Subject: Heavy-lift drone for port inspection

We fit sensor heads to aircraft for a port operator who inspects cranes and sheds above working yards. We need a coaxial drone: eight rotors in four pairs, one above the other, with a rescue parachute. We expect to take 40 a year.

It has to lift 8.5 kg at about 25 kg take-off mass and hover for 16 minutes at that mass. The site's chargers are for 44.4 V packs, and the charging plan assumes about 3 kW in hover. Our heads bolt to a 75 mm square of M4 threads (VESA 75) and draw up to 50 W. They fill a 100 mm square for the first 60 mm below the mount, then up to 300 mm square, and hang 450 mm down in all.

The landing pads are 2.0 m square, and the aircraft must stay inside that with the rotors turning. It is kept in a shelter with 0.85 m of headroom. Between terminals it travels in a crate 1.35 m square and 0.3 m high inside, and the crew may take parts off for that.

People work below, so the loss of one motor must still allow a controlled landing. A separate radio command must stop the rotors and release the parachute, even if one supply on board has failed. On the ground, the crew must be able to cut the motors' supply by hand from outside. The pilot must be able to tell left from right by lights.

Pads are concrete. Touchdowns at 1 m/s with full load are normal and must do no damage. The air is salty and dusty, with showers. The crew changes packs in the field and does simple repairs with hand tools.

# The design

**Rotor discs first**

At 25 kg each of the eight rotors carries 25 × 9.81 / 8 = 31 N. The pad allows 2.0 m, so I start with a large propeller that fits it with some slack and leaves room for a body. With 711 mm propellers and motors 780 mm from the centre, neighbouring pairs stand 1,103 mm apart and the tips span 1,103 + 711 = 1,814 mm. The discs then come in to 780 − 355 = 425 mm from the centre, which leaves 30 mm to a body 394 mm long in each lobe.

For a pair of these discs lifting 61 N, ideal hover power is about 490 W, or 1.95 kW for four pairs. At 65% overall that is 3 kW, or 68 A at 44.4 V. Sixteen minutes takes about 800 Wh. Two 11 Ah packs hold 2 × 11 × 44.4 = 977 Wh, so a flight uses 82% of them. They weigh 5.2 kg of the 16.5 kg that the payload leaves me.

Each motor gets 375 W. At 85% efficiency and an estimated 41 turns a second, that is 1.2 N m. I choose a direct-drive outrunner rated at 2 N m, with 3 N m peak. If one motor stops, its partner has to carry the whole arm: about 2.5 N m at 58 turns a second. That is above the rating but below the peak, so it allows a landing at most, and only if the motor bears the heat. A gearbox would let a smaller motor do this, but it would add eight wearing parts in salty air.

**Arms that keep out of hover**

The arm's load case is twice hover thrust, 123 N at the pod. I take the lever from the outer clamp's block, 427 mm, and give no credit to the clamp's nose. A 30 × 28 carbon tube then sees 123 × 427 / 639 mm³ = 82 MPa. Such tubes bear several hundred, so strength is easy; vibration decides the size. With 1 kg at the pod and 100 GPa along the tube, a rigidly held arm swings at about 31 Hz. The frame gives a little, so I estimate 23 to 29 Hz. Hover runs from 33 turns a second empty to 41 loaded. A 35 × 33 tube is 1.6 times as stiff and would raise the arms by a quarter, into that band. I keep the thinner tube, and the rotors pass its frequencies as they run up. The next group, frame and arms rocking together, I expect at 46 to 59 Hz, which hard climbs and a motor without its partner will reach.

The tube is never drilled. Turned aluminium sleeves are bonded into both ends, and their collars take the cross bolts that key the arm and the pod. Milled clamp halves grip the tube. Two like milled halves make each pod.

For the centre I weigh a moulded carbon shell against a flat box. The shell needs tooling and a cure for each of 40 bodies. The box is two laser-cut 6061 plates, 1.9 mm above and 1.21 mm below, held 44 mm apart by twelve folded 5052 channels. Plates and channels screw together and can be replaced singly. The speed controllers are screwed to the channels and give their heat to the frame. Out at the pods they would add 144 g to each arm tip.

**Where the heavy things go**

Packs under the belly would take the payload's room, so they lie on top in two opposite lobes and balance each other. The satellite receivers stand in the other two. The payload plate hangs on four rubber buffers under a belly hatch, with its face 560 mm above the floor. The power board sits on that hatch and comes out downward with it.

The hood is one ASA sheet, vacuum formed over a single tool, so its sides all draw inward toward the crown. It is held by four press studs. The belt and skirts below it have curved walls, lugs and a cord trough. At this volume I print them in PA12, which needs no tools, and part the belt in four. The front panel is routed phenolic, because the termination receiver's aerial passes through it, and metal close round the wire would detune it.

**Landing, and the other way down**

Retracting legs would cost mass and drives, and the payload fits between fixed ones. Each leg is a 25 × 22 carbon tube leaning out 19 degrees. At 1 m/s each leg takes 3.1 J. Over some 7 mm of give, that peaks near 880 N. Across the leg this is 286 N, 562 mm below the socket's mouth: 161 N m over 614 mm³, or 262 MPa in the tube, with no credit for the plug inside it. A third screw at the socket's heel takes the prying, about 4 kN. The root clamp reaches out over the socket's flange, so the load doesn't bend the thin plate. A quick-release pin holds each leg.

A parachute canister 192 mm tall won't fit under the hood, and on its crown it would reach 916 mm. I hang it beside the front right lobe, as seen from ahead, leaning 29 degrees. Its mouth lies between the front discs, and the canopy then passes well over one of them. Four 1,600 mm cords run from eyes over the leg sockets, in a trough just inside the hood's rim, and peel the hood off as they tighten. At the eyes they are 112 mm inside the discs. An opening shock of 4 g, all on one cord, is about 1,000 N; the cord holds 5.8 kN.

The termination board has its own receiver and runs on either the aircraft's 12 V or its own battery. It shuts a gate through which all eight motor signals pass, then fires the launcher. A loop key at the rear carries all motor current; with it out, no speed controller has a supply. The arming button and parachute switch sit beside it, behind the body as seen from the launcher.

**Leads, building and service**

Six phase leads and a light lead run inside each arm tube, and every motor has a plug that passes through its pod. After the regulators and radios, the channels go onto the bottom plate, then the lower clamps, leg sockets, arms and upper clamps. Each pod is bonded on while it lies on the jig, which sets both cross holes of an arm in line. Except for the plugs of packs and payload and the power key, all that plugs into the board is mated and tried before the top plate closes the frame. To change packs, the crew lifts the hood by a webbing handle, with about 90 N, and opens two straps a pack.

**Against the brief**

- Payload 8.5 kg on VESA 75: met at rest, on four M4 clinch nuts. Touchdown at 4 × 880 N puts up to 300 N on each rubber buffer, to be checked against its rating in tension. The 50 W, or 1.1 A, is met by an outlet fused at 10 A.
- Take-off mass about 25 kg: missed by 3% or more once the canopy grows. 16.5 + 8.5 = 25.0 kg, with no margin. My piece-by-piece estimate comes to 25.1 kg, and some 0.7 kg for the added cloth of a 24 m² canopy makes it 25.8 kg, before its canister and the sprung feet below. The first aircraft must be weighed with them, and I ask the buyer how far above 25 kg it may go.
- 16 minutes and 3 kW: not shown, as 3.0 kW at 25.0 kg rests on my guess of 65%. With the head's 50 W, the 16 minutes use 83% of the packs. At 25.8 kg, hover takes about 3.1 kW and they use 87%. Hover power must be measured before release. Chargers at 44.4 V: met.
- Pad: met, at 1,814 mm, only when the aircraft stands centred and square to it; missed at headings more than about 10 degrees off, where the tips pass the edge. To fit at any heading, with the same gap to the body, takes 575 mm propellers and 3 × 711 / 575 = 3.7 kW, so I ask the buyer whether the pads can be 3 m square. The tips reach 2 × (780 + 355) = 2,270 mm across opposite arms, which leaves 365 mm a side for landing off centre, still to be tried by hand. Headroom: met, 733 mm over the handle.
- Crate: met as drawn, about 1,200 mm square and 251 mm high with legs and propellers off. The canister is the lowest part, so the larger one must be checked against the 49 mm left. The legs come off by pins, but the propellers have 32 screws, which is slow.
- Payload room: met, with 13 mm left to the front panel's strap and 110 mm to the floor. The termination aerial ends 60 mm ahead of the centre, so a head wider than 100 mm just under the mount would soon touch it.
- Touchdown at 1 m/s: missed on one foot, which with all the energy would double the leg's load and bring the heel's M4 screw to some 8 kN, too much for it. Not shown when level, with all four feet sharing the load: the tube's strength and the screw's grade must still be set against 262 MPa and 4 kN; to be tested. The legs have no damper, so each needs a sprung and damped foot; its travel has to be worked out for a landing on one foot, and it adds mass.
- One motor out, and termination with one supply lost: to be tested, once the motor's time at 2.5 N m is set against the way down, and the launcher's delay against the run-down of rotors without brakes.
- Hand isolation: met, by the loop key, with the rotors at rest. While they turn, a hand must pass between discs 392 mm apart, so the key needs a pull that reaches past the tips. Lights: met, with red lenses on the aircraft's own left, where pilots expect them, and clear ones on its right.
- Salt, dust and showers: to be tested. The hood has a gasket, but the motors are open and the termination board is bare; they need sealed bearings and coated windings, and it needs a cover.
- Pack changes in the field: met, by handle and straps. Simple repairs: met for legs, propellers and covers; a new arm needs the frame's jig, where its outer sleeve is bonded.
- Volume of 40: met, with one forming tool and otherwise jigs.

Other weak spots remain. The arm frequencies must be measured on the first aircraft, and the strain from unbalance at 46 to 59 Hz worked out before release. Without fuses, a short in a motor branch could start a fire, so each speed controller has a 40 A fuse in its red lead. Used to three quarters, it carries 30 A continuously, and a motor whose partner has stopped draws about 24 A until it is down. One fuse for a whole arm would stop both its motors. The short lead ahead of each fuse is unprotected and needs a second sleeve, and whether the fuse clears a short fed by both packs is to be tested. Left alone, the motors would draw brief peaks that I estimate at 240 A, through a key good for 250 A; for the one path to all motors that is too close, so the flight controller is set to cap the total at 200 A. Thrust goes with power to the two-thirds, so this costs about 11% of the peak thrust and leaves some twice that of hover. The cap is to be tested in a hard climb. Under the 6 m² canopy the aircraft comes down at about 9 m/s, taking a drag coefficient of 0.8. That is about 1 kJ, which can kill someone below. The canopy must grow: half the speed takes 4 × 6 = 24 m², a larger canister and more mass, with launcher and opening shock worked out anew. That still leaves a quarter of the energy, about 260 J, which can injure gravely, so I also ask the buyer how people can be kept from under the flight. The legs will break, and the sockets and frame need inspection afterwards.

Open points, not yet in the model that follows:

- Before release: canopy, sprung feet, the key's pull, the motors' sealed bearings and coated windings, the termination board's cover and the second sleeves.
- Also before release, from the buyer: the size of the pads, the take-off mass, and how people are kept from under the flight.

design.py (build123d, millimetres) builds the pieces and their assembly, and ends with product, the parts list, where each made piece names the folder of its shop programs. Its other words: bodies: what moves as one, the first standing still; joins: how the copies of a body hold; joints: a tree, each at 0 in the pose drawn; flexible: thin and springy; cables: drawn only; order: each copy with the way it comes from, and how far; show: about six seconds of the product at work; carries: the load of its use; yearly: how many are made in a year; spec: the ratings, loads, sizes and flows of such a product; drives: what moves each axis; tools: tool points with their payload; balances: it walks, flies, swims or balances. Part 1 of 3:

FILE: design.py
"""Coaxial eight-rotor heavy-lift drone: some 25 kg at take-off, 8.5 kg of payload, with a rescue parachute."""

import functools
import math
from itertools import accumulate

from build123d import *


UP = (Align.CENTER, Align.CENTER, Align.MIN)
DOWN = (Align.CENTER, Align.CENTER, Align.MAX)
INCH = 25.4
TAP_DRILL = {2.5: 2.05, 3: 2.5, 4: 3.3}
CLEAR = {2.5: 2.7, 3: 3.4, 4: 4.5}
PITCH = {2.5: 0.45, 3: 0.5, 4: 0.7}
PILOT = 2.3  # for the 2.9 mm thread-forming screws

# Layout. In an arm's frame u runs outward along the arm and v across it.
ARM_ANGLES = (225, 315, 45, 135)  # front left, front right, rear right, rear left
MOTOR_U, ARM_Z = 780, 603
BLADE_ANGLES = (32, 152, 2, 68, 105, 43, 65, 39)
SENSES = (1, -1, -1, 1, 1, -1, -1, 1)  # 1: anticlockwise from above

# Centre frame
PLATE_T, BOTTOM_T, HATCH_T = 1.9, 1.21, 1.52
GAP = 44
FLOOR_Z, CEILING_Z = ARM_Z - GAP / 2, ARM_Z + GAP / 2  # inner faces of the two plates
BELLY_Z, DECK_Z = FLOOR_Z - BOTTOM_T, CEILING_Z + PLATE_T  # their outer faces
BOTTOM_EDGE = [(84, 84, 30), (132, 62, 60), (256, 55, 150), (354, 25, 4)]  # u, v, corner radius; from notch to tip
TOP_EDGE, EAR_W = [(92, 92, 30), (136, 58, 30), (162, 42, 25), (276, 42, 60), (355, 24, 4)], 12  # its ears reach out to the shell's screws
CORNER_R = 2  # inside corners of openings
LOBE_WINDOWS, WINDOW_R = [(98, 64, 50), (233, 62, 44)], 10  # u, length, width; over the supply plugs and the phase plugs of an arm
SERVICE_WINDOW = (44, 29, 46)  # x, width, length; over the upright sockets of the power board
GROMMET_HOLE, GROMMET_WALL, GROMMET_LIP = (30, 12), 2, 1.5  # a plug of 14 poles passes its bore
DECK_GROMMET, BELLY_GROMMET, RADIO_GROMMET = (-16, -80), (0, -95), 12  # two places, and the hole of the round one
WEB_T, WEB_R, WEB_FLANGE, WEB_SCREW = 1.21, 1.5, 13.5, 8  # webs are channels, screwed to both plates; a flange's width and its line of screws
WEB_V, WEB_U, WEB_SCREWS = 26, (106, 295), (112, 180, 236, 290)  # two make a box of each lobe, and end beside its root clamp
WEB_HOLE, WEB_HOLES, WEB_NOTCH = 22, (130, 236, 266), (4, 1)  # depth and corner radius of the gaps in the flanges
CROSS_L, CROSS_GAP, CROSS_SCREW = 94, 54, 39  # four more carry the shear from lobe to lobe
HATCH, HATCH_OPENING, HATCH_CORNER, HATCH_SCREW_R = 174, 150, 12, 87  # octagons, across flats; the power board comes out on the hatch
HATCH_Z, SHEET_NUT = BELLY_Z - HATCH_T, (6.3, 1.5, 4.2, 0.9)  # the M3 clinch nut's body and its shank
HATCH_WINDOW, HATCH_WINDOW_Y = (28, 42), 9  # for the payload's socket and its fuse

# Arms: stock carbon tube with a sleeve bonded into each end.
# With 1 kg at each pod, on this frame and in free flight, they swing at 23 to 29 Hz, and frame and arms rock and yaw against each other at 46 to 59 Hz.
# Hover lies between, at 33 turns a second empty and 41 at 25 kg; the rotors pass the lower modes only as they run up. A stiffer tube would put them into hover.
ARM_D, ARM_WALL, BOND_LINE = 30, 1, 0.1
ARM_KEY, KEY_HOLE = 5.5, 4.2  # a sleeve's cross hole, beyond the end of the tube
SLEEVE_D, SLEEVE_BORE, SLEEVE_L, COLLAR_L = ARM_D - 2 * ARM_WALL - 2 * BOND_LINE, 25.4, 30, 15.5
ROOT_U, ROOT_L = 281, 42  # the root clamp reaches from the key bolt to the leg
ROOT_TOE = 18  # its back reaches on over the leg socket's flange, so that landings bear on the clamp and not on the sheet
CLOSER_X, CLOSER_HEAD = 4, 6.5  # two screws close it before the top plate comes
WAIST, WAIST_V, WAIST_LUG, WAIST_R = 21, 15.3, 7, 3.3  # its cheeks are cut down to lugs between the bolts
CLAMP_BORE_D, CLAMP_BORE_AT = 5.5, (10.5, 17.5)  # two holes along it save weight
HEEL_SEAT_D, HEEL_SEAT = 5 / 16 * INCH, 4.6  # a screw under the arm holds it to the leg socket
NOSE_U, NOSE_BLOCK, NOSE_L, NOSE_D = 347, 12, 39, 34
CLAMP_W, CLAMP_SLIT, CLAMP_BOLT_V, LEAD_IN = 46, 1, 18.5, 0.5

# Pods: two like halves close on the arm
POD_R, POD_H, POD_WALL, POD_FLOOR = 38, 16.5, 1.5, 2.5
POD_PLAY = 0.15  # off each joint face, so that the necks grip before the drums meet
NECK_END, NECK_R, NECK_W, NECK_LUG, NECK_BLEND = 84, 17.5, 47, 6, 6.5
NECK_SCREWS, NECK_SCREW_V, NECK_SEAT_D = (52, 76), 19.5, 6.35
THROAT_W, THROAT_H, POCKET_R = 22, 9, 3.5
BOSS_X, BOSS_V = 18.5, 17.5
PHASE_SLOT, PHASE_LINER = (28, 11, 26), 0.8  # place, width and length, which the motor's plug passes; wall of its grommet
ARM_END = MOTOR_U - POD_R - COLLAR_L
ARM_START = ROOT_U + ARM_KEY
ARM_L = ARM_END - ARM_START
POD_KEY, BARREL_L, BARREL_THREAD = MOTOR_U - ARM_END - ARM_KEY, 32, 9
MR60, MR60_GRIP, MR60_PITCH = (20, 8, 16), 12, 6  # the motor's three-pole plug
LENS_X, LENS, LENS_R, LENS_SCREW = 27, (15, 56, 11), 3, (22.5, 2.5)
LENS_SEAT, LENS_ROOM, LENS_CORNER = (36, 8, 1.2), (29, 8, 5), 2
LIGHT_BOARD, LIGHT_LEAD = (35.6, 7.6, 1), 4.2

# Motors of the 8110 class and their propellers
MOTOR_R, MOTOR_H, MOTOR_PCD, MOTOR_THREAD = 42, 26.5, 40, 6.5
SLOTS, POLES, STATOR_R, STATOR_BORE_R, STACK = 36, 42, 38, 25, (7, 17)
BEARING, BEARING_Z = (15, 24, 5), (2.5, 13.5)  # 6802
PROP_D, HUB_R, HUB_H, SPIGOT_D, PROP_PCD = 711, 18, 8, 10, 23
PROP_PLATE_D, PROP_PLATE_T = 32, 2.5
BLADE = [(10, 29, 0, 7, 0), (28, 28, 6, 6.5, 0), (50, 33, 15, 5.5, -1.5), (78, 52, 22, 5, -4.5), (108, 66, 22, 4.6, -7), (150, 63, 17, 4, -5),
         (205, 54, 12.5, 3.4, -2), (260, 43, 10, 2.8, 0), (305, 33, 8.5, 2.2, 2), (335, 24, 7.5, 1.8, 3), (PROP_D / 2, 10, 7, 1.2, 4)]  # radius, chord, pitch angle, thickness, rise
AEROFOIL = [(0.04, 0.55), (0.25, 1), (0.55, 0.8), (0.85, 0.35)]  # share of the chord, share of the thickness

# Legs: stock carbon tube with a plug bonded into its top
LEG_U, LEG_LEAN, LEG_D, LEG_WALL = 312, 19, 25, 1.5
SOCKET_BORE, SOCKET_FLOOR, SOCKET_PIN = 25.2, 8, 30
PIN_D, PIN_HOLE, PIN_GRIP, PIN_EYE, PIN_RING = 5, 5.1, 30, 7.3, 22
SOCKET_SIDE = [(22.5, 11), (14.8, 25), (14.8, 34.5), (17.5, 38.5), (17.5, 47), (16.5, 48)]  # radius, depth
CLAMP_U = (ROOT_U + LEG_U) / 2  # the middle of the root clamp
SOCKET_SCREWS, SOCKET_THREAD = [(0, CLAMP_BOLT_V), (0, -CLAMP_BOLT_V), (CLAMP_U - LEG_U, 0)], 11.5  # two through both plates, and one at the heel against prying
SOCKET_PILOT_D, SOCKET_PILOT_H = 12, 1
LEG_PLUG_L, LEG_SPIGOT, LEG_PLUG_BORE = 30, (LEG_D - 2 * LEG_WALL - 2 * BOND_LINE, 40), 17.5
LEG_HOLE, LEG_HOLE_AT = 6, SOCKET_PIN - SOCKET_FLOOR  # lets the pin's ball through; landings bear on the socket's floor
FOOT_D, FOOT_H, FOOT_SOLE, FOOT_EDGE = 30, 20, 6, 6
FOOT_DEPTH = (BELLY_Z - FOOT_EDGE - (FOOT_D / 2 - FOOT_EDGE) * math.sin(math.radians(LEG_LEAN))) / math.cos(math.radians(LEG_LEAN)) + FOOT_EDGE
LEG_L = FOOT_DEPTH - FOOT_SOLE - SOCKET_FLOOR - LEG_PLUG_L

# Shell. A level is height, radius of the notches, half width of a lobe, radius of the tips.
LOBE = [(0.15, 1.04), (0.39, 1), (0.63, 0.89), (0.79, 0.7), (0.9, 0.49), (0.97, 0.27)]  # share of a lobe's length, share of its half width
LOBE_START = 37  # a level begins and ends on an evenly curved flank at the rear
SILL, EAVE = (FLOOR_Z, 122, 58, 366), (622, 143, 78, 379)
LIP, RIDGE = (621, 146, 81, 382), (641, 155, 89, 394)
CROWN = (724, 72, 24, 162)
HOOD = [RIDGE, (662, 146, 82, 368), (707, 126, 72, 355), (706, 112, 62, 351), (722, 98, 48, 232), CROWN]  # control levels of the dome
HOOD_WALL, CROWN_WALL, SKIN = 1.15, 1.2, 1.5  # the formed sheet stays thickest at the crown
RIM_IN, RIM_T, RIM_H = 2.8, 1.2, 3  # the belt's tongue inside the hood
TROUGH_W, TROUGH_Z, TROUGH_WALL, TROUGH_BEAD = 2.9, 635.4, 1.2, 0.9  # behind the tongue, for the harness: width, floor, inner wall, and the bead that keeps the cords in
TROUGH_EXIT = 24  # at the tip of a lobe, where a leg leaves for its eye
GASKET_T, GASKET_GAP, GASKET_IN = 3, 2.2, (0.1, 2.6)
HANDLE_W, HANDLE_T, HANDLE_RISE = 20, 1.2, 8  # webbing under the caps of the two rear press studs
SNAP_CAP, SNAP_SOCKET, SNAP_RIVET, SNAP_STUD = (15, 2), (14, 4.5), 4.4, (9.5, 3.5, 1)  # press studs: diameters and heights, and the stud's flange
SHELF = (RIDGE[0] - GASKET_GAP, *RIDGE[1:])
SHELL_TOP, SHELL_BOTTOM = [(180, 67), (300, 51)], [(180, 51), (303, 33)]  # screws
LUG_W, LUG_T, BOSS_H, SKIRT_RIB = 10, 2.5, 12, 7  # the rib runs inside a skirt's free upper edge
SEAM = 0.4  # the belt is parted in four to fit the printer
ARM_OPENING, FRONT_OPENING = 48, 48
REAR_OPENING, REAR_CORNER = (92, 30), 4  # a recess that guards the controls
POST_Y, POST_U, POST_D, POST_THREAD = 58, 140, 5 / 16 * INCH, 10  # two beside the flight controller, two in the free lobes
POST_L = CROWN[0] - HOOD_WALL - SNAP_SOCKET[1] - SNAP_STUD[2] - DECK_Z

# Batteries
PACK, PACK_R, PACK_U, PACK_ARMS = (190, 110, 63), 6, 153, (1, 3)  # 488 Wh in 1.32 l, 4 mm clear of the hood
TRAY_T, TRAY_R, TRAY_PLAY, TRAY_STOP, TRAY_LIP = 1.21, 1.5, 1.5, (50, 20), (24, 20)
TRAY_WINDOW, PAD_T, BUMPER_D, BUMPER_Z = (160, 52, 10), 4, 8, 15
STRAP_U, STRAP_W, STRAP_T, STRAP_SLOT = (130, 208), 20, 1.2, (24, 4.5)
TRAY_W, TRAY_CORNER = 2 * TOP_EDGE[2][1], 6
PACK_Z = DECK_Z + TRAY_T + PAD_T

# Power board and plugs
STANDOFF_L, BOARD_HOLE, PLUG_GRIP = 10, 3.2, 0.04
POWER_BOARD, POWER_BOARD_T, POWER_HOLE = 140, 2, (63, 20)
POWER_Z = BELLY_Z + STANDOFF_L + POWER_BOARD_T
XT90, XT90_U, XT90_PITCH, XT90_LEGS = (22, 21, 10.5), 62, 10.9, (48.4, 3.8)
SIGNAL, SIGNAL_AT = (5, 12, 4.4), (65, 21)
AS150, AS150_AT, AS150_PITCH, AS150_HOLE, AS150_PLUG = (26, 14, 28), (44, 14), 12, 5.5, 36
XT30, XT30_PITCH, XT30_HOLE = (10.5, 5.5, 12), 5, 1.8
QS8, QS8_Y, QS8_PITCH, QS8_LEGS = (28, 26, 13), 60, 12, (42, 5.5)  # the power key's socket
KEY_GRIP, KEY_LOOP, KEY_PLAY = 38, (30, 5, 4), 1  # the key's body; length, thickness and rim of its handle
KEY_Z = POWER_Z + QS8[2] / 2
GATE_INLET, SENSE_OUTLET, REGULATOR_OUTLET, LINK_OUTLET, BUTTON_INLET = (44, -16), (-44, 16), (42, -3), (0, -63), (-19, 50)
GH14, GH8, GH5, GH4 = [(1.25 * poles + 3, 4.4, 4.4) for poles in (14, 8, 5, 4)]
XH2, FUSE_AT = (7.5, 5.8, 7), (2.5, 17)
REGULATOR, REGULATOR_X, REGULATOR_SCREW, UNIT_THREAD = (22, 44, 14), 91, 16, 7
ESC, ESC_U, ESC_SCREW = (67, 38, 19), 184, 28  # a speed controller on each web, which takes its 5 W to the plates
MOTOR_FUSE, MOTOR_FUSE_Z = (20, 11, 11), 10  # in the red lead, against the speed controller's inlet end

# Avionics and payload
CONTROLLER, CONTROLLER_SCREW, CONTROLLER_TRAY = (44, 62, 20), (16, 22), (54, 92)
DAMPER, DAMPER_AT = (10, 10), (20, 39)
CONTROLLER_Z = DECK_Z + DAMPER[1] + PLATE_T
MAST_U, MAST_H, MAST_WALL, MAST_LEDGE, MAST_FOOT, GNSS = WEB_SCREWS[1], 62, 1, 7, (12, 2.5), (54, 15)
PAYLOAD, PAYLOAD_T, PAYLOAD_HOLES, PAYLOAD_WINDOW = 114, 3.42, 75, (62, 62, 14)  # VESA 75: four M4
BUFFER, BUFFER_AT, CLINCH_NUT = (15, 15), 48, (7.9, 2, 5.4, 0.9)  # the nut's body and its shank
COUNTERSINK_D, COUNTERSUNK_HEAD = 9.2, 8.96  # ISO 10642 M4; the heads lie under the payload's face
PAYLOAD_Z = HATCH_Z - BUFFER[1] - PAYLOAD_T

# Radio housings under the rear lobes
HOUSING_U, HOUSING, HOUSING_STEP, HOUSING_WALL = 260, (34, 20, 48), (37, 22), 2
HOUSING_SCREWS, HOUSING_LEAD, RADIO = (211, 237), 224, (27, 14, 42)

# Front panel and termination board
PANEL_Y, PANEL_W, PANEL_T, PANEL_BOTTOM, PANEL_CORNER, TONGUE_W = -116, 124, 4, 514, 12, 46
PANEL_SCREW, PANEL_WINDOW = (18.5, 10), (64, 26)  # it stands off the front cross web
CROSS_R = -PANEL_Y - STANDOFF_L - WEB_T
STOP_BOARD, STOP_Z, STOP_HOLE = (110, 36, 1.6), 554, (50, 13)
STOP_TAB = (-16, 52, -34)  # the board's lower part: left, right and bottom
LINK_PLUG, SWITCH_PLUG, CELL_PLUG, IGNITER_PLUG = (-8, 5), (10, 5), (-10, -7.5), (24, -7)  # four unlike sealed plugs
STOP_RADIO, STOP_RADIO_X = (22, 28, 5), -29
AERIAL_AT, AERIAL_HOLE, AERIAL_L = (-34, -26), 3, 86  # a quarter wave, which points aft under the belly
STOP_CELL, STOP_CELL_X, STOP_STRAP_X = (52, 12, 17), 22, 30  # behind the panel
STOP_Y = PANEL_Y - PANEL_T - STANDOFF_L

# Controls: in the rear cross web, with the body between them and the launcher, which points forward
BUTTON_X, BUTTON_D, BUTTON_THREAD, BUTTON_L = 33, 16, 14, 27

# Parachute
CHUTE_AT, CHUTE_LEAN = (ROOT_U, -89, 506), 29
CAN_R, CAN_H, CAN_WALL, CAN_FLOOR = 50, 189, 1.8, 7
CAN_SEAM = (4.5, 0.5)  # height and depth of the groove round its foot
CAP_R, CAP_H, CAP_TOP, CAP_PLAY = 52.5, 12, 3, 0.2
BARB, BARB_Z, BARB_ARC, BARB_ANGLES = 0.7, 184, 14, (30, 150, 270)  # the rim gives between the three barbs
GENERATOR, GENERATOR_STUB, GENERATOR_NUT = (22, 125), (14, 13), (19, 4)  # its gas stays in its own steel tube and drives a captive rod
SQUIB, SQUIB_PLUG = (8, 4), (10, 16, 6)  # the socket in its foot, and the plug
PISTON_Z, PISTON_H, PISTON_WALL, PISTON_PLAY = CAN_FLOOR + 1, 67, 1.2, 0.4  # a cup that stays guided over the rod's 110 mm
PISTON_FLOOR, PISTON_RIB, PISTON_HAT = (18, 20.5), 2.5, (14, 5)  # underside and top; radius and roof of the hat over the generator
DRAIN_D, DRAIN_R = 5, 44
NOTCH_Z, VISOR_W, VISOR_Y, VISOR_Z, VISOR_WALL = 172, 10, 58.5, 164, 1.5  # the riser leaves downward under a visor
BAND_Z, BAND_T, BAND_R, BAND_SLACK, BAND_SCREWS = (66, 102), 0.61, 1, 1, (75, 93)
BAND_BORE_R = CAN_R - 0.04  # rolled a little closer than the canister
BAND_EAR, BAND_BOLT, BAND_PIN = 66, 59, (-44, 96)  # reach of the ears and their bolts; bearing and height of the locating stud
STUD_D, STUD_L, STUD_HOLE = 2.5, 2.5, 2.8
BRACKET_T, BRACKET_FOOT, BRACKET_END, BRACKET_R = 9.53, 22, 27, 5
CORD_D, BRIDLE_D, HARNESS_LEG = 2.5, 5.5, 1600  # four like legs of 5.8 kN cord, which leave the canister in one sleeve
EYE_R, EYE_WIRE, EYE_FOOT = 9, 4, 3  # an eye over each leg socket
RISER_BACK, RISER_NOTCH = 116, 18  # the harness passes under the hood's rim: how far from the lobe's tip, and the notch's width
APEX_Z = DECK_Z + EYE_FOOT + EYE_R + math.sqrt(HARNESS_LEG ** 2 - LEG_U ** 2)  # where the legs meet under the canopy


def arm_frame(k):
    return Rot(0, 0, ARM_ANGLES[k])


def on_arm(k, u, v, z=0):
    return Vector(u, v, z).rotate(Axis.Z, ARM_ANGLES[k])


def on_arms(spots, arms=range(4)):
    return [on_arm(k, u, v) for k in arms for u, v in spots]


def pairs(spots):
    return [(u, side * v) for u, v in spots for side in (1, -1)]


def corners(x, y):
    return [(x, y), (-x, y), (-x, -y), (x, -y)]


def round_four(x, y):
    return [(x, y), (-y, x), (-x, -y), (y, -x)]


def circle_of_four(pcd):
    return corners(pcd / math.sqrt(8), pcd / math.sqrt(8))


def drill(spots, d):
    """Through holes in the sketch that is open."""
    with Locations(*spots):
        Circle(d / 2, mode=Mode.SUBTRACT)


def rounded_polygon(spots):
    """A face through corners (x, y, radius)."""
    with BuildSketch(mode=Mode.PRIVATE) as shape:
        Polygon(*[s[:2] for s in spots], align=None)
        for radius in sorted({s[2] for s in spots} - {0}):
            fillet([v for v in shape.vertices() if any(s[2] == radius and math.dist(s[:2], (v.X, v.Y)) < 1e-3 for s in spots)], radius)
    face = shape.face()
    return face if face.normal_at().Z > 0 else -face


def turned(profile):
    """A solid of revolution about z through (radius, height)."""
    with BuildPart(mode=Mode.PRIVATE) as part:
        with BuildSketch(Plane.XZ):
            Polygon(*profile, align=None)
        revolve(axis=Axis.Z)
    return part.part


# Centre frame

ROOT_BOLTS = [(ROOT_U, v) for v in (-CLAMP_BOLT_V, 0, CLAMP_BOLT_V)]  # the middle one keys the arm; without it the arm slides out of its slackened clamps
CLAMP_BOLTS, BRACKET_BOLTS = on_arms(pairs([(NOSE_U, CLAMP_BOLT_V)])) + on_arms(ROOT_BOLTS, (0, 2, 3)), on_arms(ROOT_BOLTS, [1])
HATCH_SCREWS = [Vector(HATCH_SCREW_R, 0).rotate(Axis.Z, 22.5 + 45 * i) for i in range(8)]
LEG_SCREWS, HEEL_SCREWS = (on_arms([(LEG_U + u, v) for u, v in spots]) for spots in (SOCKET_SCREWS[:2], SOCKET_SCREWS[2:]))
CLOSERS = [(-CLOSER_X, CLAMP_BOLT_V), (CLOSER_X, -CLAMP_BOLT_V)]  # drilled here and tapped opposite, so that two like halves pair
CLOSING_SCREWS = on_arms([(CLAMP_U + u, v) for u, v in CLOSERS])
TOP_SHELL_SCREWS, BOTTOM_SHELL_SCREWS = on_arms(pairs(SHELL_TOP)), on_arms(pairs(SHELL_BOTTOM))
REGULATOR_SCREWS = [(side * REGULATOR_X, end * REGULATOR_SCREW) for side in (1, -1) for end in (1, -1)]
RADIO_SCREWS = on_arms([(u, 0) for u in HOUSING_SCREWS], (2, 3))
WEB_LINE = WEB_V + WEB_SCREW
TRAY_HOLES = pairs([(u - PACK_U, WEB_LINE) for u in WEB_SCREWS[:3]])  # trays and masts share the webs' nuts
TRAY_SCREWS, MAST_SCREWS = on_arms([(PACK_U + x, y) for x, y in TRAY_HOLES], PACK_ARMS), on_arms(pairs([(MAST_U, WEB_LINE)]), (0, 2))
FLANGE_SCREWS = on_arms(pairs([(u, WEB_LINE) for u in WEB_SCREWS])) + [Vector(spot) for side in (1, -1) for spot in round_four(side * CROSS_SCREW, CROSS_R + WEB_SCREW)]
DECK_SCREWS = [spot for spot in FLANGE_SCREWS if spot not in TRAY_SCREWS + MAST_SCREWS]
BUFFERS, DAMPERS = corners(BUFFER_AT, BUFFER_AT), corners(*DAMPER_AT)
HOOD_POSTS = [spot for side, k in ((-1, 0), (1, 2)) for spot in (Vector(0, side * POST_Y), on_arm(k, POST_U, 0))]  # two in front, two behind
STANDOFFS, PAYLOAD_NUTS = round_four(*POWER_HOLE), corners(PAYLOAD_HOLES / 2, PAYLOAD_HOLES / 2)
SIDES = [Rot(0, 0, turn) for turn in (0, 90, 180, 270)]  # front, right, rear, left
DECK_GROMMETS, RADIO_GROMMETS = round_four(*DECK_GROMMET)[::2], on_arms([(HOUSING_LEAD, 0)], (2, 3))
STRAP_GAPS, CROSS_GAPS = [(u, STRAP_SLOT[0]) for u in STRAP_U], [(0, CROSS_GAP)]


def star(edge):
    """The four-lobed outline of a plate."""
    lobe = [(u, -v, r) for u, v, r in edge] + edge[:0:-1]
    return rounded_polygon([(*tuple(on_arm(k, u, v))[:2], r) for k in range(4) for u, v, r in lobe])


def octagon(flats):
    corner = Vector(flats / 2, flats / 2 * math.tan(math.pi / 8))
    return rounded_polygon([(*tuple(corner.rotate(Axis.Z, 45 * i))[:2], HATCH_CORNER) for i in range(8)])


def make_bottom_plate():
    with BuildPart() as plate:
        with BuildSketch():
            add(star(BOTTOM_EDGE))
            with Locations((0, PANEL_Y - 20)):  # the front panel passes here
                RectangleRounded(TONGUE_W + 2 * CORNER_R, 40, CORNER_R, mode=Mode.SUBTRACT)
            with Locations(BELLY_GROMMET):
                SlotOverall(*GROMMET_HOLE, mode=Mode.SUBTRACT)
            add(octagon(HATCH_OPENING), mode=Mode.SUBTRACT)
            drill(RADIO_GROMMETS, RADIO_GROMMET)
            drill(on_arms([(LEG_U, 0)]), SOCKET_PILOT_D + 0.2)
            drill(HATCH_SCREWS, SHEET_NUT[2])
            drill(CLAMP_BOLTS + BRACKET_BOLTS + LEG_SCREWS + HEEL_SCREWS, CLEAR[4])
            drill(FLANGE_SCREWS + BOTTOM_SHELL_SCREWS + REGULATOR_SCREWS + RADIO_SCREWS, CLEAR[3])
        extrude(amount=BOTTOM_T)
    return plate.part


def make_belly_hatch():
    with BuildPart() as hatch:
        with BuildSketch():
            add(octagon(HATCH))
            with Locations((0, HATCH_WINDOW_Y)):
                RectangleRounded(*HATCH_WINDOW, 6, mode=Mode.SUBTRACT)
            drill(BUFFERS, CLEAR[4])
            drill(HATCH_SCREWS + STANDOFFS, CLEAR[3])
        extrude(amount=HATCH_T)
    return hatch.part


def flange_gaps(gaps, reach):
    """Takes the gaps between a web's flanges out of the sketch that is open."""
    for x, width in gaps:
        with Locations(*pairs([(x, GAP / 2 - WEB_NOTCH[0] + reach)])):
            RectangleRounded(width, 2 * reach, WEB_NOTCH[1], mode=Mode.SUBTRACT)


def frame_web_holes():
    drill([(u, 0) for u in WEB_HOLES], WEB_HOLE)
    drill([(ESC_U - ESC_SCREW, 0), (ESC_U + ESC_SCREW, 0)], CLEAR[3])


def cross_web_holes():
    """The rear one carries the controls, the front one the panel."""
    drill([(BUTTON_X, 0), (-BUTTON_X, 0)], BUTTON_D + 0.2)
    drill(corners(*PANEL_SCREW), CLEAR[3])
    with Locations((0, KEY_Z - ARM_Z)):
        RectangleRounded(QS8[1] + 2 * KEY_PLAY, QS8[2] + 2 * KEY_PLAY, CORNER_R, mode=Mode.SUBTRACT)


def shear_web(ends, gaps, screws, holes):
    """A channel along x with its back on z = 0 and y as the height. It stands on one flange and carries the top plate on the other."""
    with BuildPart() as web:
        for inset, radius, mode in ((0, WEB_R + WEB_T, Mode.ADD), (WEB_T, WEB_R, Mode.SUBTRACT)):
            with BuildSketch(Plane.YZ.offset(ends[0])):
                with Locations((0, WEB_FLANGE)):
                    Rectangle(GAP - 2 * inset, WEB_FLANGE - inset, align=(Align.CENTER, Align.MAX))
                fillet(vertices().group_by(Axis.Y)[0], radius)
            extrude(amount=ends[1] - ends[0], mode=mode)
        with BuildSketch():
            with Locations((ends[0], 0)):
                Rectangle(ends[1] - ends[0], GAP, align=(Align.MIN, Align.CENTER))
            flange_gaps(gaps, WEB_FLANGE)
            holes()
        extrude(amount=WEB_FLANGE, mode=Mode.INTERSECT)
        with Locations(*[(x, 0, WEB_SCREW) for x in screws]):
            Cylinder(SHEET_NUT[2] / 2, GAP, rotation=(90, 0, 0), mode=Mode.SUBTRACT)
    return web.part


def make_frame_web():
    """The packs' straps pass in the gaps of its flange."""
    return shear_web(WEB_U, STRAP_GAPS, WEB_SCREWS, frame_web_holes)


def make_cross_web():
    return shear_web((-CROSS_L / 2, CROSS_L / 2), CROSS_GAPS, (-CROSS_SCREW, CROSS_SCREW), cross_web_holes)


def make_top_plate():
    with BuildPart() as plate:
        with BuildSketch():
            add(star(TOP_EDGE))
            for u, v in SHELL_TOP:
                with Locations(*[arm_frame(k) * Pos(u, 0) for k in range(4)]):
                    SlotCenterToCenter(2 * v, EAR_W, rotation=90)
            ears = [(p, Vector(p).rotate(Axis.Z, -angle)) for p in vertices() for angle in ARM_ANGLES]
            fillet([p for p, at in ears for u, v in SHELL_TOP if math.isclose(abs(at.X - u), EAR_W / 2) and abs(at.Y) < v - 1], CORNER_R)
            for u, length, width in LOBE_WINDOWS:
                with Locations(*[arm_frame(k) * Pos(u, 0) for k in range(4)]):
                    RectangleRounded(length, width, WINDOW_R, mode=Mode.SUBTRACT)
            with Locations(*DECK_GROMMETS):
                SlotOverall(*GROMMET_HOLE, mode=Mode.SUBTRACT)
            with Locations((SERVICE_WINDOW[0], 0), (-SERVICE_WINDOW[0], 0)):
                RectangleRounded(*SERVICE_WINDOW[1:], CORNER_R + 1, mode=Mode.SUBTRACT)
            with Locations(*[arm_frame(k) * Pos(spot) for k in PACK_ARMS for spot in pairs([(STRAP_U[0], (TRAY_W + STRAP_SLOT[1]) / 2)])]):  # the outer straps pass round its edge
                RectangleRounded(*STRAP_SLOT, CORNER_R, mode=Mode.SUBTRACT)
            drill(CLOSING_SCREWS, CLOSER_HEAD)
            drill(CLAMP_BOLTS + BRACKET_BOLTS + LEG_SCREWS + HOOD_POSTS, CLEAR[4])
            drill(FLANGE_SCREWS + TOP_SHELL_SCREWS + DAMPERS, CLEAR[3])
        extrude(amount=PLATE_T)
    return plate.part


def pillar(d, length, thread, depth):
    """A turned pillar with a tapped hole in each end."""
    with BuildPart() as part:
        Cylinder(d / 2, length, align=UP)
        chamfer(part.edges().filter_by(GeomType.CIRCLE), 0.3)
        with Locations((0, 0, 0), Location((0, 0, length), (180, 0, 0))):
            Cylinder(thread / 2, depth, align=UP, mode=Mode.SUBTRACT)
            Cylinder(TAP_DRILL[thread] / 2, depth + 2, align=UP, mode=Mode.SUBTRACT)
    return part.part


def make_hood_post():
    return pillar(POST_D, POST_L, 4, POST_THREAD)


def clamp_holes(nose):
    if nose:
        return pairs([(0, CLAMP_BOLT_V)])
    return [(u - CLAMP_U, v) for u, v in ROOT_BOLTS + [(LEG_U + u, v) for u, v in SOCKET_SCREWS]]


def clamp_half(length, nose):
    """Half of an arm clamp: the arm runs along x, the plate lies on top."""
    with BuildPart() as clamp:
        with BuildSketch(Plane.YZ.offset(-length / 2)):
            with Locations((0, CLAMP_SLIT / 2)):
                Rectangle(CLAMP_W, (GAP - CLAMP_SLIT) / 2, align=(Align.CENTER, Align.MIN))
        extrude(amount=length)
        if nose:
            with BuildSketch(Plane.YZ.offset(length / 2)):
                Circle(NOSE_D / 2)
                with Locations((0, CLAMP_SLIT / 2)):
                    Rectangle(CLAMP_W, GAP, align=(Align.CENTER, Align.MAX), mode=Mode.SUBTRACT)
            extrude(amount=nose)
        Cylinder(ARM_D / 2, 2 * (length + nose), rotation=(0, 90, 0), mode=Mode.SUBTRACT)
        with BuildSketch(Plane.YZ):  # lead-in of the groove
            with Locations((0, CLAMP_SLIT / 2)):
                Trapezoid(ARM_D + 2 * LEAD_IN, 2 * LEAD_IN, 45, align=(Align.CENTER, Align.MIN))
        extrude(amount=length + nose, both=True, mode=Mode.SUBTRACT)
        with Locations(*clamp_holes(nose)):
            Cylinder(CLEAR[4] / 2, GAP, align=UP, mode=Mode.SUBTRACT)
    return clamp.part


def clamp_waists():
    with BuildSketch(mode=Mode.PRIVATE) as waists:
        with Locations(*pairs([(0, WAIST_V + WAIST / 2)])):
            RectangleRounded(WAIST, WAIST, WAIST_R)
    return waists.faces()


def make_root_clamp():
    with BuildPart() as clamp:
        add(clamp_half(ROOT_L, 0))
        with BuildSketch(Plane.YZ.offset(ROOT_L / 2)):
            with Locations((0, WAIST_LUG)):
                Rectangle(2 * WAIST_V, GAP / 2 - WAIST_LUG, align=(Align.CENTER, Align.MIN))
            Circle(ARM_D / 2, mode=Mode.SUBTRACT)
        extrude(amount=ROOT_TOE)
        with BuildSketch(Plane.XY.offset(WAIST_LUG)):
            add(clamp_waists())
        extrude(amount=GAP, mode=Mode.SUBTRACT)
        with Locations(*[(0, side * CLAMP_BORE_AT[0], CLAMP_BORE_AT[1]) for side in (1, -1)]):
            Cylinder(CLAMP_BORE_D / 2, ROOT_L + 2 * ROOT_TOE, rotation=(0, 90, 0), mode=Mode.SUBTRACT)
        Cylinder(HEEL_SEAT_D / 2, GAP / 2 - HEEL_SEAT, align=UP, mode=Mode.SUBTRACT)
        with Locations(*CLOSERS):
            Cylinder(CLEAR[3] / 2, GAP, align=UP, mode=Mode.SUBTRACT)
        with Locations(*[(x, -v) for x, v in CLOSERS]):
            Cylinder(3 / 2, GAP, align=UP, mode=Mode.SUBTRACT)
    return clamp.part


def make_nose_clamp():
    return clamp_half(NOSE_BLOCK, NOSE_L)


# Arms and pods

def make_arm_tube():
    with BuildPart() as tube:
        with BuildSketch(Plane.YZ):
            Circle(ARM_D / 2)
            Circle(ARM_D / 2 - ARM_WALL, mode=Mode.SUBTRACT)
        extrude(amount=ARM_L)
    return tube.part


def make_tube_sleeve():
    """Its spigot stiffens the tube under a clamp, and its collar takes the key bolt, so that no fibre is cut.
    The outer one is bonded on the frame's jig, with both key bolts in and the pod flat on its rest, so that the two holes set in line."""
    with BuildPart() as sleeve:
        add(turned([(SLEEVE_BORE / 2 + LEAD_IN, -COLLAR_L), (ARM_D / 2, -COLLAR_L), (ARM_D / 2, 0), (SLEEVE_D / 2, 0),
                    (SLEEVE_D / 2, SLEEVE_L - LEAD_IN), (SLEEVE_D / 2 - LEAD_IN, SLEEVE_L), (SLEEVE_BORE / 2, SLEEVE_L), (SLEEVE_BORE / 2, LEAD_IN - COLLAR_L)]))
        with Locations((0, 0, -ARM_KEY)):
            Cylinder(KEY_HOLE / 2, 2 * ARM_D, rotation=(0, 90, 0), mode=Mode.SUBTRACT)
    return sleeve.part


def pod_outline():
    with BuildSketch(mode=Mode.PRIVATE) as plan:
        Circle(POD_R)
        Rectangle(NECK_END, NECK_W, align=(Align.MAX, Align.CENTER))
        fillet([v for v in plan.vertices() if -POD_R < v.X < 0], NECK_BLEND)
    return plan.face()


def pod_pocket():
    """The room for the motor's plug, with two bosses for the light's screws."""
    with BuildSketch(mode=Mode.PRIVATE) as plan:
        Circle(POD_R - POD_WALL)
        with Locations(*pairs([(BOSS_X + POD_R / 2, BOSS_V + POD_R / 2)])):
            Rectangle(POD_R, POD_R, mode=Mode.SUBTRACT)
        fillet([v for v in plan.vertices() if abs(v.Y) > 1 and math.hypot(v.X, v.Y) > POD_R - POD_WALL - 1], POCKET_R)
    return plan.face()


def neck_section():
    """The neck across the arm: a round back that blends into the two lugs."""
    with BuildSketch(mode=Mode.PRIVATE) as section:
        Circle(NECK_R)
        Rectangle(2 * NECK_W, 2 * NECK_LUG)
        fillet([v for v in section.vertices() if abs(v.X) < NECK_R and v.Y > 1], NECK_BLEND)
        Rectangle(2 * NECK_W, 2 * NECK_R, align=(Align.CENTER, Align.MAX), mode=Mode.SUBTRACT)
    return section.face()


def make_pod_half():
    """The motor stands on top, the arm comes from -x. One lug is drilled and the other tapped, so that two like halves pair."""
    with BuildPart() as half:
        extrude(pod_outline(), POD_H)
        with BuildSketch(Plane.YZ.offset(-POD_R)):
            Rectangle(2 * NECK_W, 2 * NECK_R + 2)
            add(neck_section(), mode=Mode.SUBTRACT)
            Circle(ARM_D / 2)
            Rectangle(2 * NECK_W, CLAMP_SLIT)
        extrude(amount=-NECK_END, mode=Mode.SUBTRACT)
        extrude(pod_pocket(), POD_H - POD_FLOOR, mode=Mode.SUBTRACT)
        Box(POD_R + 1, THROAT_W, THROAT_H, align=(Align.MAX, Align.CENTER, Align.MIN), mode=Mode.SUBTRACT)
        with Locations((LENS_X, 0)):
            Box(POD_R, 2 * POD_R, LENS[2] / 2 + 0.1, align=(Align.MIN, Align.CENTER, Align.MIN), mode=Mode.SUBTRACT)
        with BuildSketch():
            with Locations((PHASE_SLOT[0], 0)):
                SlotOverall(PHASE_SLOT[2], PHASE_SLOT[1], rotation=90)
            with Locations(*circle_of_four(MOTOR_PCD)):
                Circle(CLEAR[4] / 2)
            with Locations((-POD_KEY, 0)):
                Circle(KEY_HOLE / 2)
            with Locations(*[(-x, NECK_SCREW_V) for x in NECK_SCREWS]):
                Circle(CLEAR[3] / 2)
            with Locations(*[(-x, -NECK_SCREW_V) for x in NECK_SCREWS]):
                Circle(3 / 2)
        extrude(amount=POD_H, mode=Mode.SUBTRACT)
        with Locations(*[(-x, NECK_SCREW_V, NECK_LUG) for x in NECK_SCREWS]):
            Cylinder(NECK_SEAT_D / 2, POD_H, align=UP, mode=Mode.SUBTRACT)
        with BuildSketch(Plane.YZ.offset(LENS_X)):
            with Locations(LENS_SCREW):
                Circle(2.5 / 2)
        extrude(amount=BOSS_X - LENS_X - 1, mode=Mode.SUBTRACT)
        split(bisect_by=Plane.XY.offset(POD_PLAY))
    return half.part


def make_light_lens():
    """The back lies on z = 0 and the light leaves along +z."""
    with BuildPart() as lens:
        Box(LENS[1], LENS[2], LENS[0], align=UP)
        fillet(lens.edges().filter_by(Axis.Y).group_by(Axis.Z)[-1], LENS_R)
        for length, width, depth in (LENS_SEAT, LENS_ROOM):
            with BuildSketch():
                RectangleRounded(length, width, LENS_CORNER)
            extrude(amount=depth, mode=Mode.SUBTRACT)
        with Locations(*round_four(*LENS_SCREW)[::2]):
            Cylinder(CLEAR[2.5] / 2, LENS[0], align=UP, mode=Mode.SUBTRACT)
    return lens.part


def make_light_board():
    with BuildPart() as board:
        with BuildSketch():
            RectangleRounded(*LIGHT_BOARD[:2], LENS_CORNER)
        extrude(amount=LIGHT_BOARD[2])
    return board.part


def make_speed_controller():
    """Potted with its capacitors in a finned case, whose base lies on z = 0."""
    with BuildPart() as unit:
        Box(*ESC, align=UP)
        fillet(unit.edges().filter_by(Axis.Z), 3)
        with Locations((0, 0, ESC[2])), GridLocations(1, 4, 1, 8):
            Box(ESC[0] - 10, 2, 3, align=DOWN, mode=Mode.SUBTRACT)
        with Locations((ESC_SCREW, 0), (-ESC_SCREW, 0)):
            Cylinder(3 / 2, UNIT_THREAD, align=UP, mode=Mode.SUBTRACT)
    return unit.part


def make_motor_fuse():
    """One for each speed controller, so that a short in one branch leaves the arm its other motor."""
    with BuildPart() as fuse:
        Box(*MOTOR_FUSE)
        fillet(fuse.edges().filter_by(Axis.X), 2)
    return fuse.part


# Motor: the mounting face lies on z = 0

def make_motor_base():
    bore, top = BEARING[1] / 2, BEARING_Z[1] + BEARING[2]
    with BuildPart() as base:
        add(turned([(bore, 0), (POD_R - 1, 0), (POD_R, 1), (POD_R, 2.2), (15, 2.2), (15, 9), (23.5, 9), (23.5, STACK[0]), (STATOR_BORE_R, STACK[0]),
                    (STATOR_BORE_R, STACK[1]), (23.5, STACK[1]), (23.5, 11), (15, 11), (15, top), (bore, top), (bore, BEARING_Z[1]), (bore - 1, BEARING_Z[1]),
                    (bore - 1, BEARING_Z[0] + BEARING[2]), (bore, BEARING_Z[0] + BEARING[2])]))
        with Locations(*circle_of_four(MOTOR_PCD)):
            Cylinder(3.4, 9, align=UP)
            Cylinder(4 / 2, MOTOR_THREAD, align=UP, mode=Mode.SUBTRACT)
        with BuildSketch():
            with PolarLocations(PHASE_SLOT[0], 6):  # vents; the leads pass through one
                SlotOverall(PHASE_SLOT[2] + 2, PHASE_SLOT[1] + 2, rotation=90)
        extrude(amount=2.2, mode=Mode.SUBTRACT)
    return base.part


def make_motor_stator():
    with BuildPart() as stator:
        with BuildSketch(Plane.XY.offset(STACK[0])):
            Circle(STATOR_R)
            Circle(STATOR_BORE_R, mode=Mode.SUBTRACT)
            with PolarLocations(STATOR_R, SLOTS, start_angle=180 / SLOTS):
                Rectangle(20, 1.2, mode=Mode.SUBTRACT)
        extrude(amount=STACK[1] - STACK[0])
        with Locations((0, 0, sum(STACK) / 2)), PolarLocations(32.5, SLOTS):
            Box(8, 3.6, 15)  # coils
    return stator.part


def make_motor_bearing():
    inner, outer, width = BEARING[0] / 2, BEARING[1] / 2, BEARING[2]
    return turned([(inner + 0.01, 0), (inner + 1.4, 0), (inner + 1.4, 0.4), (outer - 1.2, 0.4), (outer - 1.2, 0), (outer, 0), (outer, width), (outer - 1.2, width),
                   (outer - 1.2, width - 0.4), (inner + 1.4, width - 0.4), (inner + 1.4, width), (inner + 0.01, width)])


def make_motor_bell():
    """Bell, hollow shaft and its retaining ring."""
    shaft, seat = BEARING[0] / 2, BEARING_Z[1] + BEARING[2] + 0.05
    with BuildPart() as bell:
        add(turned([(3, 0.8), (shaft, 0.8), (shaft, 1.4), (shaft + 1.4, 1.4), (shaft + 1.4, BEARING_Z[0] - 0.05), (shaft, BEARING_Z[0] - 0.05), (shaft, seat), (shaft + 1.4, seat),
                    (shaft + 1.4, 19.5), (15, 19.5), (17, 23), (38, 21.5), (40.4, 20), (40.4, 3), (MOTOR_R - 0.5, 3), (MOTOR_R, 3.5), (MOTOR_R, 12), (MOTOR_R - 0.4, 12.5), (MOTOR_R, 13),
                    (MOTOR_R, 21), (39, 23.4), (17, 25), (15.5, MOTOR_H), (SPIGOT_D / 2, MOTOR_H), (SPIGOT_D / 2, MOTOR_H + 3.5), (SPIGOT_D / 2 - LEAD_IN, MOTOR_H + 4), (3, MOTOR_H + 4)]))
        with BuildSketch(Plane.XY.offset(MOTOR_H)):
            with PolarLocations(28, 10):
                SlotOverall(16, 9, rotation=25)
        extrude(amount=-MOTOR_THREAD, mode=Mode.SUBTRACT)
        with Locations((0, 0, MOTOR_H)), Locations(*circle_of_four(PROP_PCD)):
            Cylinder(3 / 2, MOTOR_THREAD, align=DOWN, mode=Mode.SUBTRACT)
    return bell.part


def make_motor_magnets():
    with BuildPart() as ring:
        with BuildSketch(Plane.XY.offset(STACK[0])):
            Circle(40.4)
            Circle(STATOR_R + 0.4, mode=Mode.SUBTRACT)
            with PolarLocations(STATOR_R, POLES):
                Rectangle(3.8, 1.2, mode=Mode.SUBTRACT)
        extrude(amount=STACK[1] - STACK[0])
    return ring.part


def blade_section(radius, chord, pitch, thickness, rise, hand):
    """A cambered aerofoil across x, with its nose toward hand * y."""
    camber = 0.5 if pitch > 10 else 0
    def spot(share, height):
        return Vector(radius, hand * chord * (0.5 - share), height).rotate(Axis.X, hand * pitch) + Vector(0, 0, rise)
    faces = [[spot(0, 0), *[spot(s, t * thickness * (camber + side) / 2) for s, t in AEROFOIL], spot(1, 0)] for side in (1, -1)]
    return Face(Wire([Edge.make_spline(points, parameters=[0, 0.15, 0.4, 0.65, 0.88, 1]) for points in faces]))


def propeller(hand):
    with BuildPart() as prop:
        blade = loft([blade_section(*row, hand) for row in BLADE])
        Cylinder(HUB_R, HUB_H)
        add(blade, rotation=(0, 0, 180))
        Cylinder(SPIGOT_D / 2 + 0.03, 2 * HUB_H, mode=Mode.SUBTRACT)
        with Locations(*circle_of_four(PROP_PCD)):
            Cylinder(CLEAR[3] / 2, 2 * HUB_H, mode=Mode.SUBTRACT)
    return prop.part


def make_propeller_ccw():
    return propeller(1)


def make_propeller_cw():
    return propeller(-1)


def make_propeller_plate():
    with BuildPart() as plate:
        Cylinder(PROP_PLATE_D / 2, PROP_PLATE_T, align=UP)
        chamfer(plate.edges().sort_by(Axis.Z)[-1], LEAD_IN)
        Cylinder(SPIGOT_D / 2, PROP_PLATE_T, align=UP, mode=Mode.SUBTRACT)
        with Locations(*circle_of_four(PROP_PCD)):
            Cylinder(CLEAR[3] / 2, PROP_PLATE_T, align=UP, mode=Mode.SUBTRACT)
    return plate.part


# Legs: z runs up the leg, from the underside of the bottom plate

SOCKET_SEAT = Rot(0, LEG_LEAN, 0)


def make_leg_socket():
    flange, mouth = SOCKET_SIDE[0][0], SOCKET_SIDE[-1][1]
    with BuildPart() as socket:
        add(turned([(0, flange), (flange, flange), *[(r, -z) for r, z in SOCKET_SIDE], (SOCKET_BORE / 2 + LEAD_IN, -mouth),
                    (SOCKET_BORE / 2, LEAD_IN - mouth), (SOCKET_BORE / 2, -SOCKET_FLOOR), (0, -SOCKET_FLOOR)]))
        with Locations(SOCKET_SEAT):
            Box(4 * flange, 4 * flange, 2 * flange, align=UP, mode=Mode.SUBTRACT)
            Cylinder(SOCKET_PILOT_D / 2, SOCKET_PILOT_H, align=UP)
            with Locations(*SOCKET_SCREWS):
                Cylinder(4 / 2, SOCKET_THREAD, align=DOWN, mode=Mode.SUBTRACT)
                Cylinder(TAP_DRILL[4] / 2, SOCKET_THREAD + 1.5, align=DOWN, mode=Mode.SUBTRACT)
        with Locations((0, 0, -SOCKET_PIN)):
            Cylinder(PIN_HOLE / 2, 2 * flange, rotation=(90, 0, 0), mode=Mode.SUBTRACT)
    return socket.part

def make_leg_plug():
    """Its top bears on the socket's floor, and the tube butts against its shoulder."""
    spigot, end = LEG_SPIGOT[0] / 2, -LEG_PLUG_L - LEG_SPIGOT[1]
    with BuildPart() as plug:
        add(turned([(LEG_PLUG_BORE / 2, 0), (LEG_D / 2 - LEAD_IN, 0), (LEG_D / 2, -LEAD_IN), (LEG_D / 2, -LEG_PLUG_L), (spigot, -LEG_PLUG_L),
                    (spigot, end + LEAD_IN), (spigot - LEAD_IN, end), (LEG_PLUG_BORE / 2, end)]))
        with Locations((0, 0, -LEG_HOLE_AT)):
            Cylinder(LEG_HOLE / 2, 2 * LEG_D, rotation=(90, 0, 0), mode=Mode.SUBTRACT)
    return plug.part


def make_leg_tube():
    with BuildPart() as tube:
        with BuildSketch():
            Circle(LEG_D / 2)
            Circle(LEG_D / 2 - LEG_WALL, mode=Mode.SUBTRACT)
        extrude(amount=-LEG_L)
    return tube.part


def make_foot():
    with BuildPart() as foot:
        Cylinder(FOOT_D / 2, FOOT_H, align=UP)
        fillet(foot.edges().sort_by(Axis.Z)[0], FOOT_EDGE)
        chamfer(foot.edges().sort_by(Axis.Z)[-1], 1)
        with Locations((0, 0, FOOT_SOLE)):
            Cylinder(LEG_D / 2 + 0.03, FOOT_H, align=UP, mode=Mode.SUBTRACT)
    return foot.part


# Shell

def lobe_points(z, notch, half, tip):
    root = notch / math.sqrt(2)
    side = [(root + f * (tip - root), g * half) for f, g in LOBE]
    lobe = [(root, -root), *[(u, -v) for u, v in side], (tip, 0), *side[::-1]]
    points = [on_arm(k, u, v, z) for k in range(4) for u, v in lobe]
    return points[LOBE_START:] + points[:LOBE_START]


def level(row):
    """The shell's outline at one height."""
    ridge = lobe_points(*RIDGE)
    steps = [0, *accumulate((b - a).length for a, b in zip(ridge, ridge[1:] + ridge[:1]))]
    return Wire(Edge.make_spline(lobe_points(*row), periodic=True, parameters=steps))


def lobed(*rows, ruled=True):
    return Solid.make_loft([level(row) for row in rows], ruled)


def between(low, high, z, inset=0):
    """The level at height z on the slope from low to high, drawn in by inset."""
    share = (z - low[0]) / (high[0] - low[0])
    return (z, *[a + share * (b - a) - inset for a, b in zip(low[1:], high[1:])])


def dome(t):
    """The hood's level at a share t of the way from ridge to crown."""
    n = len(HOOD) - 1
    return [sum(math.comb(n, i) * t ** i * (1 - t) ** (n - i) * size for i, size in enumerate(sizes)) for sizes in zip(*HOOD)]


def dome_inside(t):
    """The level of the inner face, one wall from the outer."""
    (z, *sizes), above = dome(t), dome(t + 0.001)
    slopes = [math.atan2(above[0] - z, a - b) for a, b in zip(sizes, above[1:])]
    drop = HOOD_WALL * (1 if t == 1 else math.cos(slopes[1]))
    return (z - drop, *[size - (HOOD_WALL - drop * math.cos(a)) / math.sin(a) for size, a in zip(sizes, slopes)])


DOME_STEPS = [i / 14 for i in range(15)]


def make_hood():
    with BuildPart() as hood:
        add(lobed(*map(dome, DOME_STEPS), ruled=False))
        add(lobed(*map(dome_inside, DOME_STEPS), ruled=False), mode=Mode.SUBTRACT)
        with Locations((0, 0, CROWN[0])), Locations(*HOOD_POSTS):
            Cylinder(CLEAR[4] / 2, 4 * HOOD_WALL, mode=Mode.SUBTRACT)
    return hood.part


def rim_level(z, inset):
    """An upright face behind the head of the belt's tongue."""
    return (z, *between(RIDGE, dome(0.05), RIDGE[0] + RIM_H, RIM_IN + RIM_T + inset)[1:])


@functools.cache
def make_belt():
    """A quarter of the band under the hood, round the front right lobe; four lugs hold it to the top plate.
    The harness lies in its trough, which is open upward, so that the cords peel out past the bead."""
    head, floor, back = RIDGE[0] + RIM_H, TROUGH_Z - TROUGH_WALL, TROUGH_W + TROUGH_WALL
    with BuildPart(mode=Mode.PRIVATE) as trough:
        add(lobed(rim_level(TROUGH_Z, 0), rim_level(head + 1, 0)))
        add(lobed(rim_level(floor, TROUGH_W), rim_level(RIDGE[0], TROUGH_W), rim_level(RIDGE[0] + RIM_H / 2, TROUGH_W - TROUGH_BEAD), rim_level(head + 2, TROUGH_W + TROUGH_BEAD)), mode=Mode.SUBTRACT)
    with BuildPart() as belt:
        add(lobed(LIP, SHELF))
        add(lobed(between(SHELF, RIDGE, SHELF[0], RIM_IN), between(SHELF, RIDGE, RIDGE[0], RIM_IN), rim_level(head, -RIM_T)))
        add(lobed(between(LIP, SHELF, LIP[0] - 1, SKIN), between(LIP, SHELF, floor - 1, SKIN), rim_level(floor, back), rim_level(head + 1, back)), mode=Mode.SUBTRACT)
        add(trough.part, mode=Mode.SUBTRACT)
        with Locations((SEAM / 2, -SEAM / 2, LIP[0] - 1)):
            Box(RIDGE[3], RIDGE[3], GAP, align=(Align.MIN, Align.MAX, Align.MIN), mode=Mode.INTERSECT)
        with Locations(arm_frame(1) * Pos(rim_level(head, TROUGH_W / 2)[3] - TROUGH_EXIT / 2, 0, TROUGH_Z + 0.1)):
            Cylinder(TROUGH_EXIT / 2, GAP, align=UP, mode=Mode.SUBTRACT)
        add(lugs(on_arms(pairs(SHELL_TOP), [1]), DECK_Z, LUG_T, lobed(between(LIP, SHELF, LIP[0], SKIN / 2), between(LIP, SHELF, SHELF[0], SKIN / 2))))
        with Locations((0, 0, DECK_Z)), Locations(*on_arms(pairs(SHELL_TOP), [1])):
            Cylinder(CLEAR[3] / 2, LUG_T, align=UP, mode=Mode.SUBTRACT)
    return belt.part


TROUGH = level(rim_level(TROUGH_Z, TROUGH_W / 2))  # the middle of its floor, anticlockwise
TIP_SHARES = [TROUGH.param_at_point(on_arm(k, rim_level(TROUGH_Z, TROUGH_W / 2)[3], 0, TROUGH_Z)) for k in range(4)]
RISER_SHARE = TIP_SHARES[1] - RISER_BACK / TROUGH.length
RISER_WAY = Location(Plane(TROUGH @ RISER_SHARE, x_dir=TROUGH % RISER_SHARE, z_dir=(0, 0, 1)))  # x along the trough, y inward


def make_riser_belt():
    """The quarter beside the canister. Its notch is open upward, so that the harness lifts the hood off."""
    with BuildPart() as belt:
        add(make_belt())
        with Locations(RISER_WAY * Pos(0, 0, 0.1)):
            Box(RISER_NOTCH, RISER_NOTCH, GAP, align=(Align.CENTER, Align.MAX, Align.MIN), mode=Mode.SUBTRACT)
    return belt.part


def make_hood_gasket():
    """Stuck on the belt, with its ends at the notch; the hood presses it by a little over a quarter, with some 15 N."""
    with BuildPart() as gasket:
        for inset, mode in zip(GASKET_IN, (Mode.ADD, Mode.SUBTRACT)):
            add(lobed(*[between(SHELF, RIDGE, SHELF[0] + z, inset) for z in (0, GASKET_T)]), mode=mode)
        with Locations(RISER_WAY):
            Box(RISER_NOTCH, RISER_NOTCH, GAP, align=(Align.CENTER, Align.MAX, Align.MIN), mode=Mode.SUBTRACT)
    return gasket.part


def make_hood_handle():
    """It pulls straight on two press studs, with 90 N at most; the hood then tips forward off the other two."""
    span = (HOOD_POSTS[3] - HOOD_POSTS[2]).length
    foot, end = (span - HANDLE_W) / 2, (span + HANDLE_W) / 2
    with BuildPart() as handle:
        for lift, mode in ((HANDLE_T, Mode.ADD), (0, Mode.SUBTRACT)):
            with BuildSketch(Plane.XZ):
                with BuildLine():
                    Polyline((-foot, lift), (-end, lift), (-end, -1), (end, -1), (end, lift), (foot, lift))
                    ThreePointArc((foot, lift), (0, HANDLE_RISE + lift), (-foot, lift))
                make_face()
            extrude(amount=HANDLE_W / 2, both=True, mode=mode)
        with Locations((span / 2, 0), (-span / 2, 0)):
            Cylinder(CLEAR[4] / 2, HANDLE_T, align=UP, mode=Mode.SUBTRACT)
    return handle.part


def lugs(spots, z, height, within):
    """Lugs that reach from screws out to a wall."""
    with BuildPart(mode=Mode.PRIVATE) as part:
        with BuildSketch(Plane.XY.offset(z)):
            for spot in spots:
                arm = min(ARM_ANGLES, key=lambda a: -spot.dot(Vector(1, 0).rotate(Axis.Z, a)))
                outward = arm + math.copysign(90, spot.rotate(Axis.Z, -arm).Y)
                with Locations(Pos(spot) * Rot(0, 0, outward) * Pos(2 * LUG_W, 0)):
                    SlotCenterToCenter(4 * LUG_W, LUG_W)
        extrude(amount=height)
        add(within, mode=Mode.INTERSECT)
    return part.part


@functools.cache
def make_side_skirt():
    """The wall between two arms, drawn at the front; it stands on the bottom plate."""
    top = [on_arm(k, u, side * v) for k, side in ((0, 1), (1, -1)) for u, v in SHELL_TOP]
    bottom = [on_arm(k, u, side * v) for k, side in ((0, 1), (1, -1)) for u, v in SHELL_BOTTOM]
    core = lobed(between(SILL, EAVE, FLOOR_Z - 1, SKIN / 2), between(SILL, EAVE, EAVE[0] + 0.5, SKIN / 2), (CEILING_Z + 1, *between(SILL, EAVE, EAVE[0], SKIN)[1:]))
    with BuildPart() as skirt:
        add(lobed(SILL, EAVE))
        add(lobed(*[between(SILL, EAVE, z, wall) for z, wall in ((FLOOR_Z - 1, SKIN), (EAVE[0] - 2 * SKIN, SKIN), (EAVE[0] - SKIN, SKIRT_RIB), (EAVE[0] + 1, SKIRT_RIB))]), mode=Mode.SUBTRACT)
        with Locations(arm_frame(0) * Pos(ARM_OPENING / 2, ARM_OPENING / 2, FLOOR_Z - 1)):
            Box(RIDGE[3], RIDGE[3], 2 * GAP, align=(Align.MIN, Align.MIN, Align.MIN), mode=Mode.INTERSECT)
        add(lugs(top, CEILING_Z - BOSS_H, BOSS_H, core))
        add(lugs(bottom, FLOOR_Z, BOSS_H, core))
        with Locations(*[p + Vector(0, 0, CEILING_Z - BOSS_H) for p in top], *[p + Vector(0, 0, FLOOR_Z) for p in bottom]):
            Cylinder(PILOT / 2, BOSS_H, align=UP, mode=Mode.SUBTRACT)
    return skirt.part


def make_rear_skirt():
    """Drawn at the front, like the others. Its recess reaches in to the controls on the cross web."""
    mouth = Plane.XZ.shift_origin((0, 0, ARM_Z)).offset(CROSS_R + WEB_T + SEAM)
    with BuildPart() as skirt:
        with BuildSketch(mouth):
            RectangleRounded(*[size + 2 * SKIN for size in REAR_OPENING], REAR_CORNER + SKIN)
        extrude(amount=2 * GAP)
        add(lobed(between(SILL, EAVE, FLOOR_Z - 1, SKIN / 2), between(SILL, EAVE, EAVE[0] + 1, SKIN / 2)), mode=Mode.INTERSECT)
        add(make_side_skirt())
        with BuildSketch(mouth):
            RectangleRounded(*REAR_OPENING, REAR_CORNER)
        extrude(amount=2 * GAP, mode=Mode.SUBTRACT)
    return skirt.part


@functools.cache
def make_right_skirt():
    """At the front the wall ends beside the panel, and turns in to meet it."""
    with BuildPart() as skirt:
        with Locations((FRONT_OPENING / 2, PANEL_Y, FLOOR_Z)):
            Box(SKIN, GAP, EAVE[0] - FLOOR_Z, align=(Align.MIN, Align.MAX, Align.MIN))
        add(lobed(between(SILL, EAVE, FLOOR_Z - 1, SKIN / 2), between(SILL, EAVE, EAVE[0] + 1, SKIN / 2)), mode=Mode.INTERSECT)
        add(make_side_skirt())
        split(bisect_by=Plane.YZ.offset(FRONT_OPENING / 2))
    return skirt.part


def make_left_skirt():
    with BuildPart() as skirt:
        add(mirror(make_right_skirt(), Plane.YZ, mode=Mode.PRIVATE))
    return skirt.part


# Batteries

def upstand(reach, width, height):
    """A flange of the tray, bent up at x = reach."""
    with BuildPart(mode=Mode.PRIVATE) as flange:
        with BuildSketch(Plane.XZ):
            Polygon((0, 0), (reach + TRAY_T, 0), (reach + TRAY_T, height), (reach, height), (reach, TRAY_T), (0, TRAY_T), align=None)
            fillet([v for v in vertices() if v.X > reach + 0.1 and v.Y < 0.1], TRAY_R + TRAY_T)
            fillet([v for v in vertices() if abs(v.X - reach) < 0.1 and abs(v.Y - TRAY_T) < 0.1], TRAY_R)
        extrude(amount=width / 2, both=True)
    return flange.part
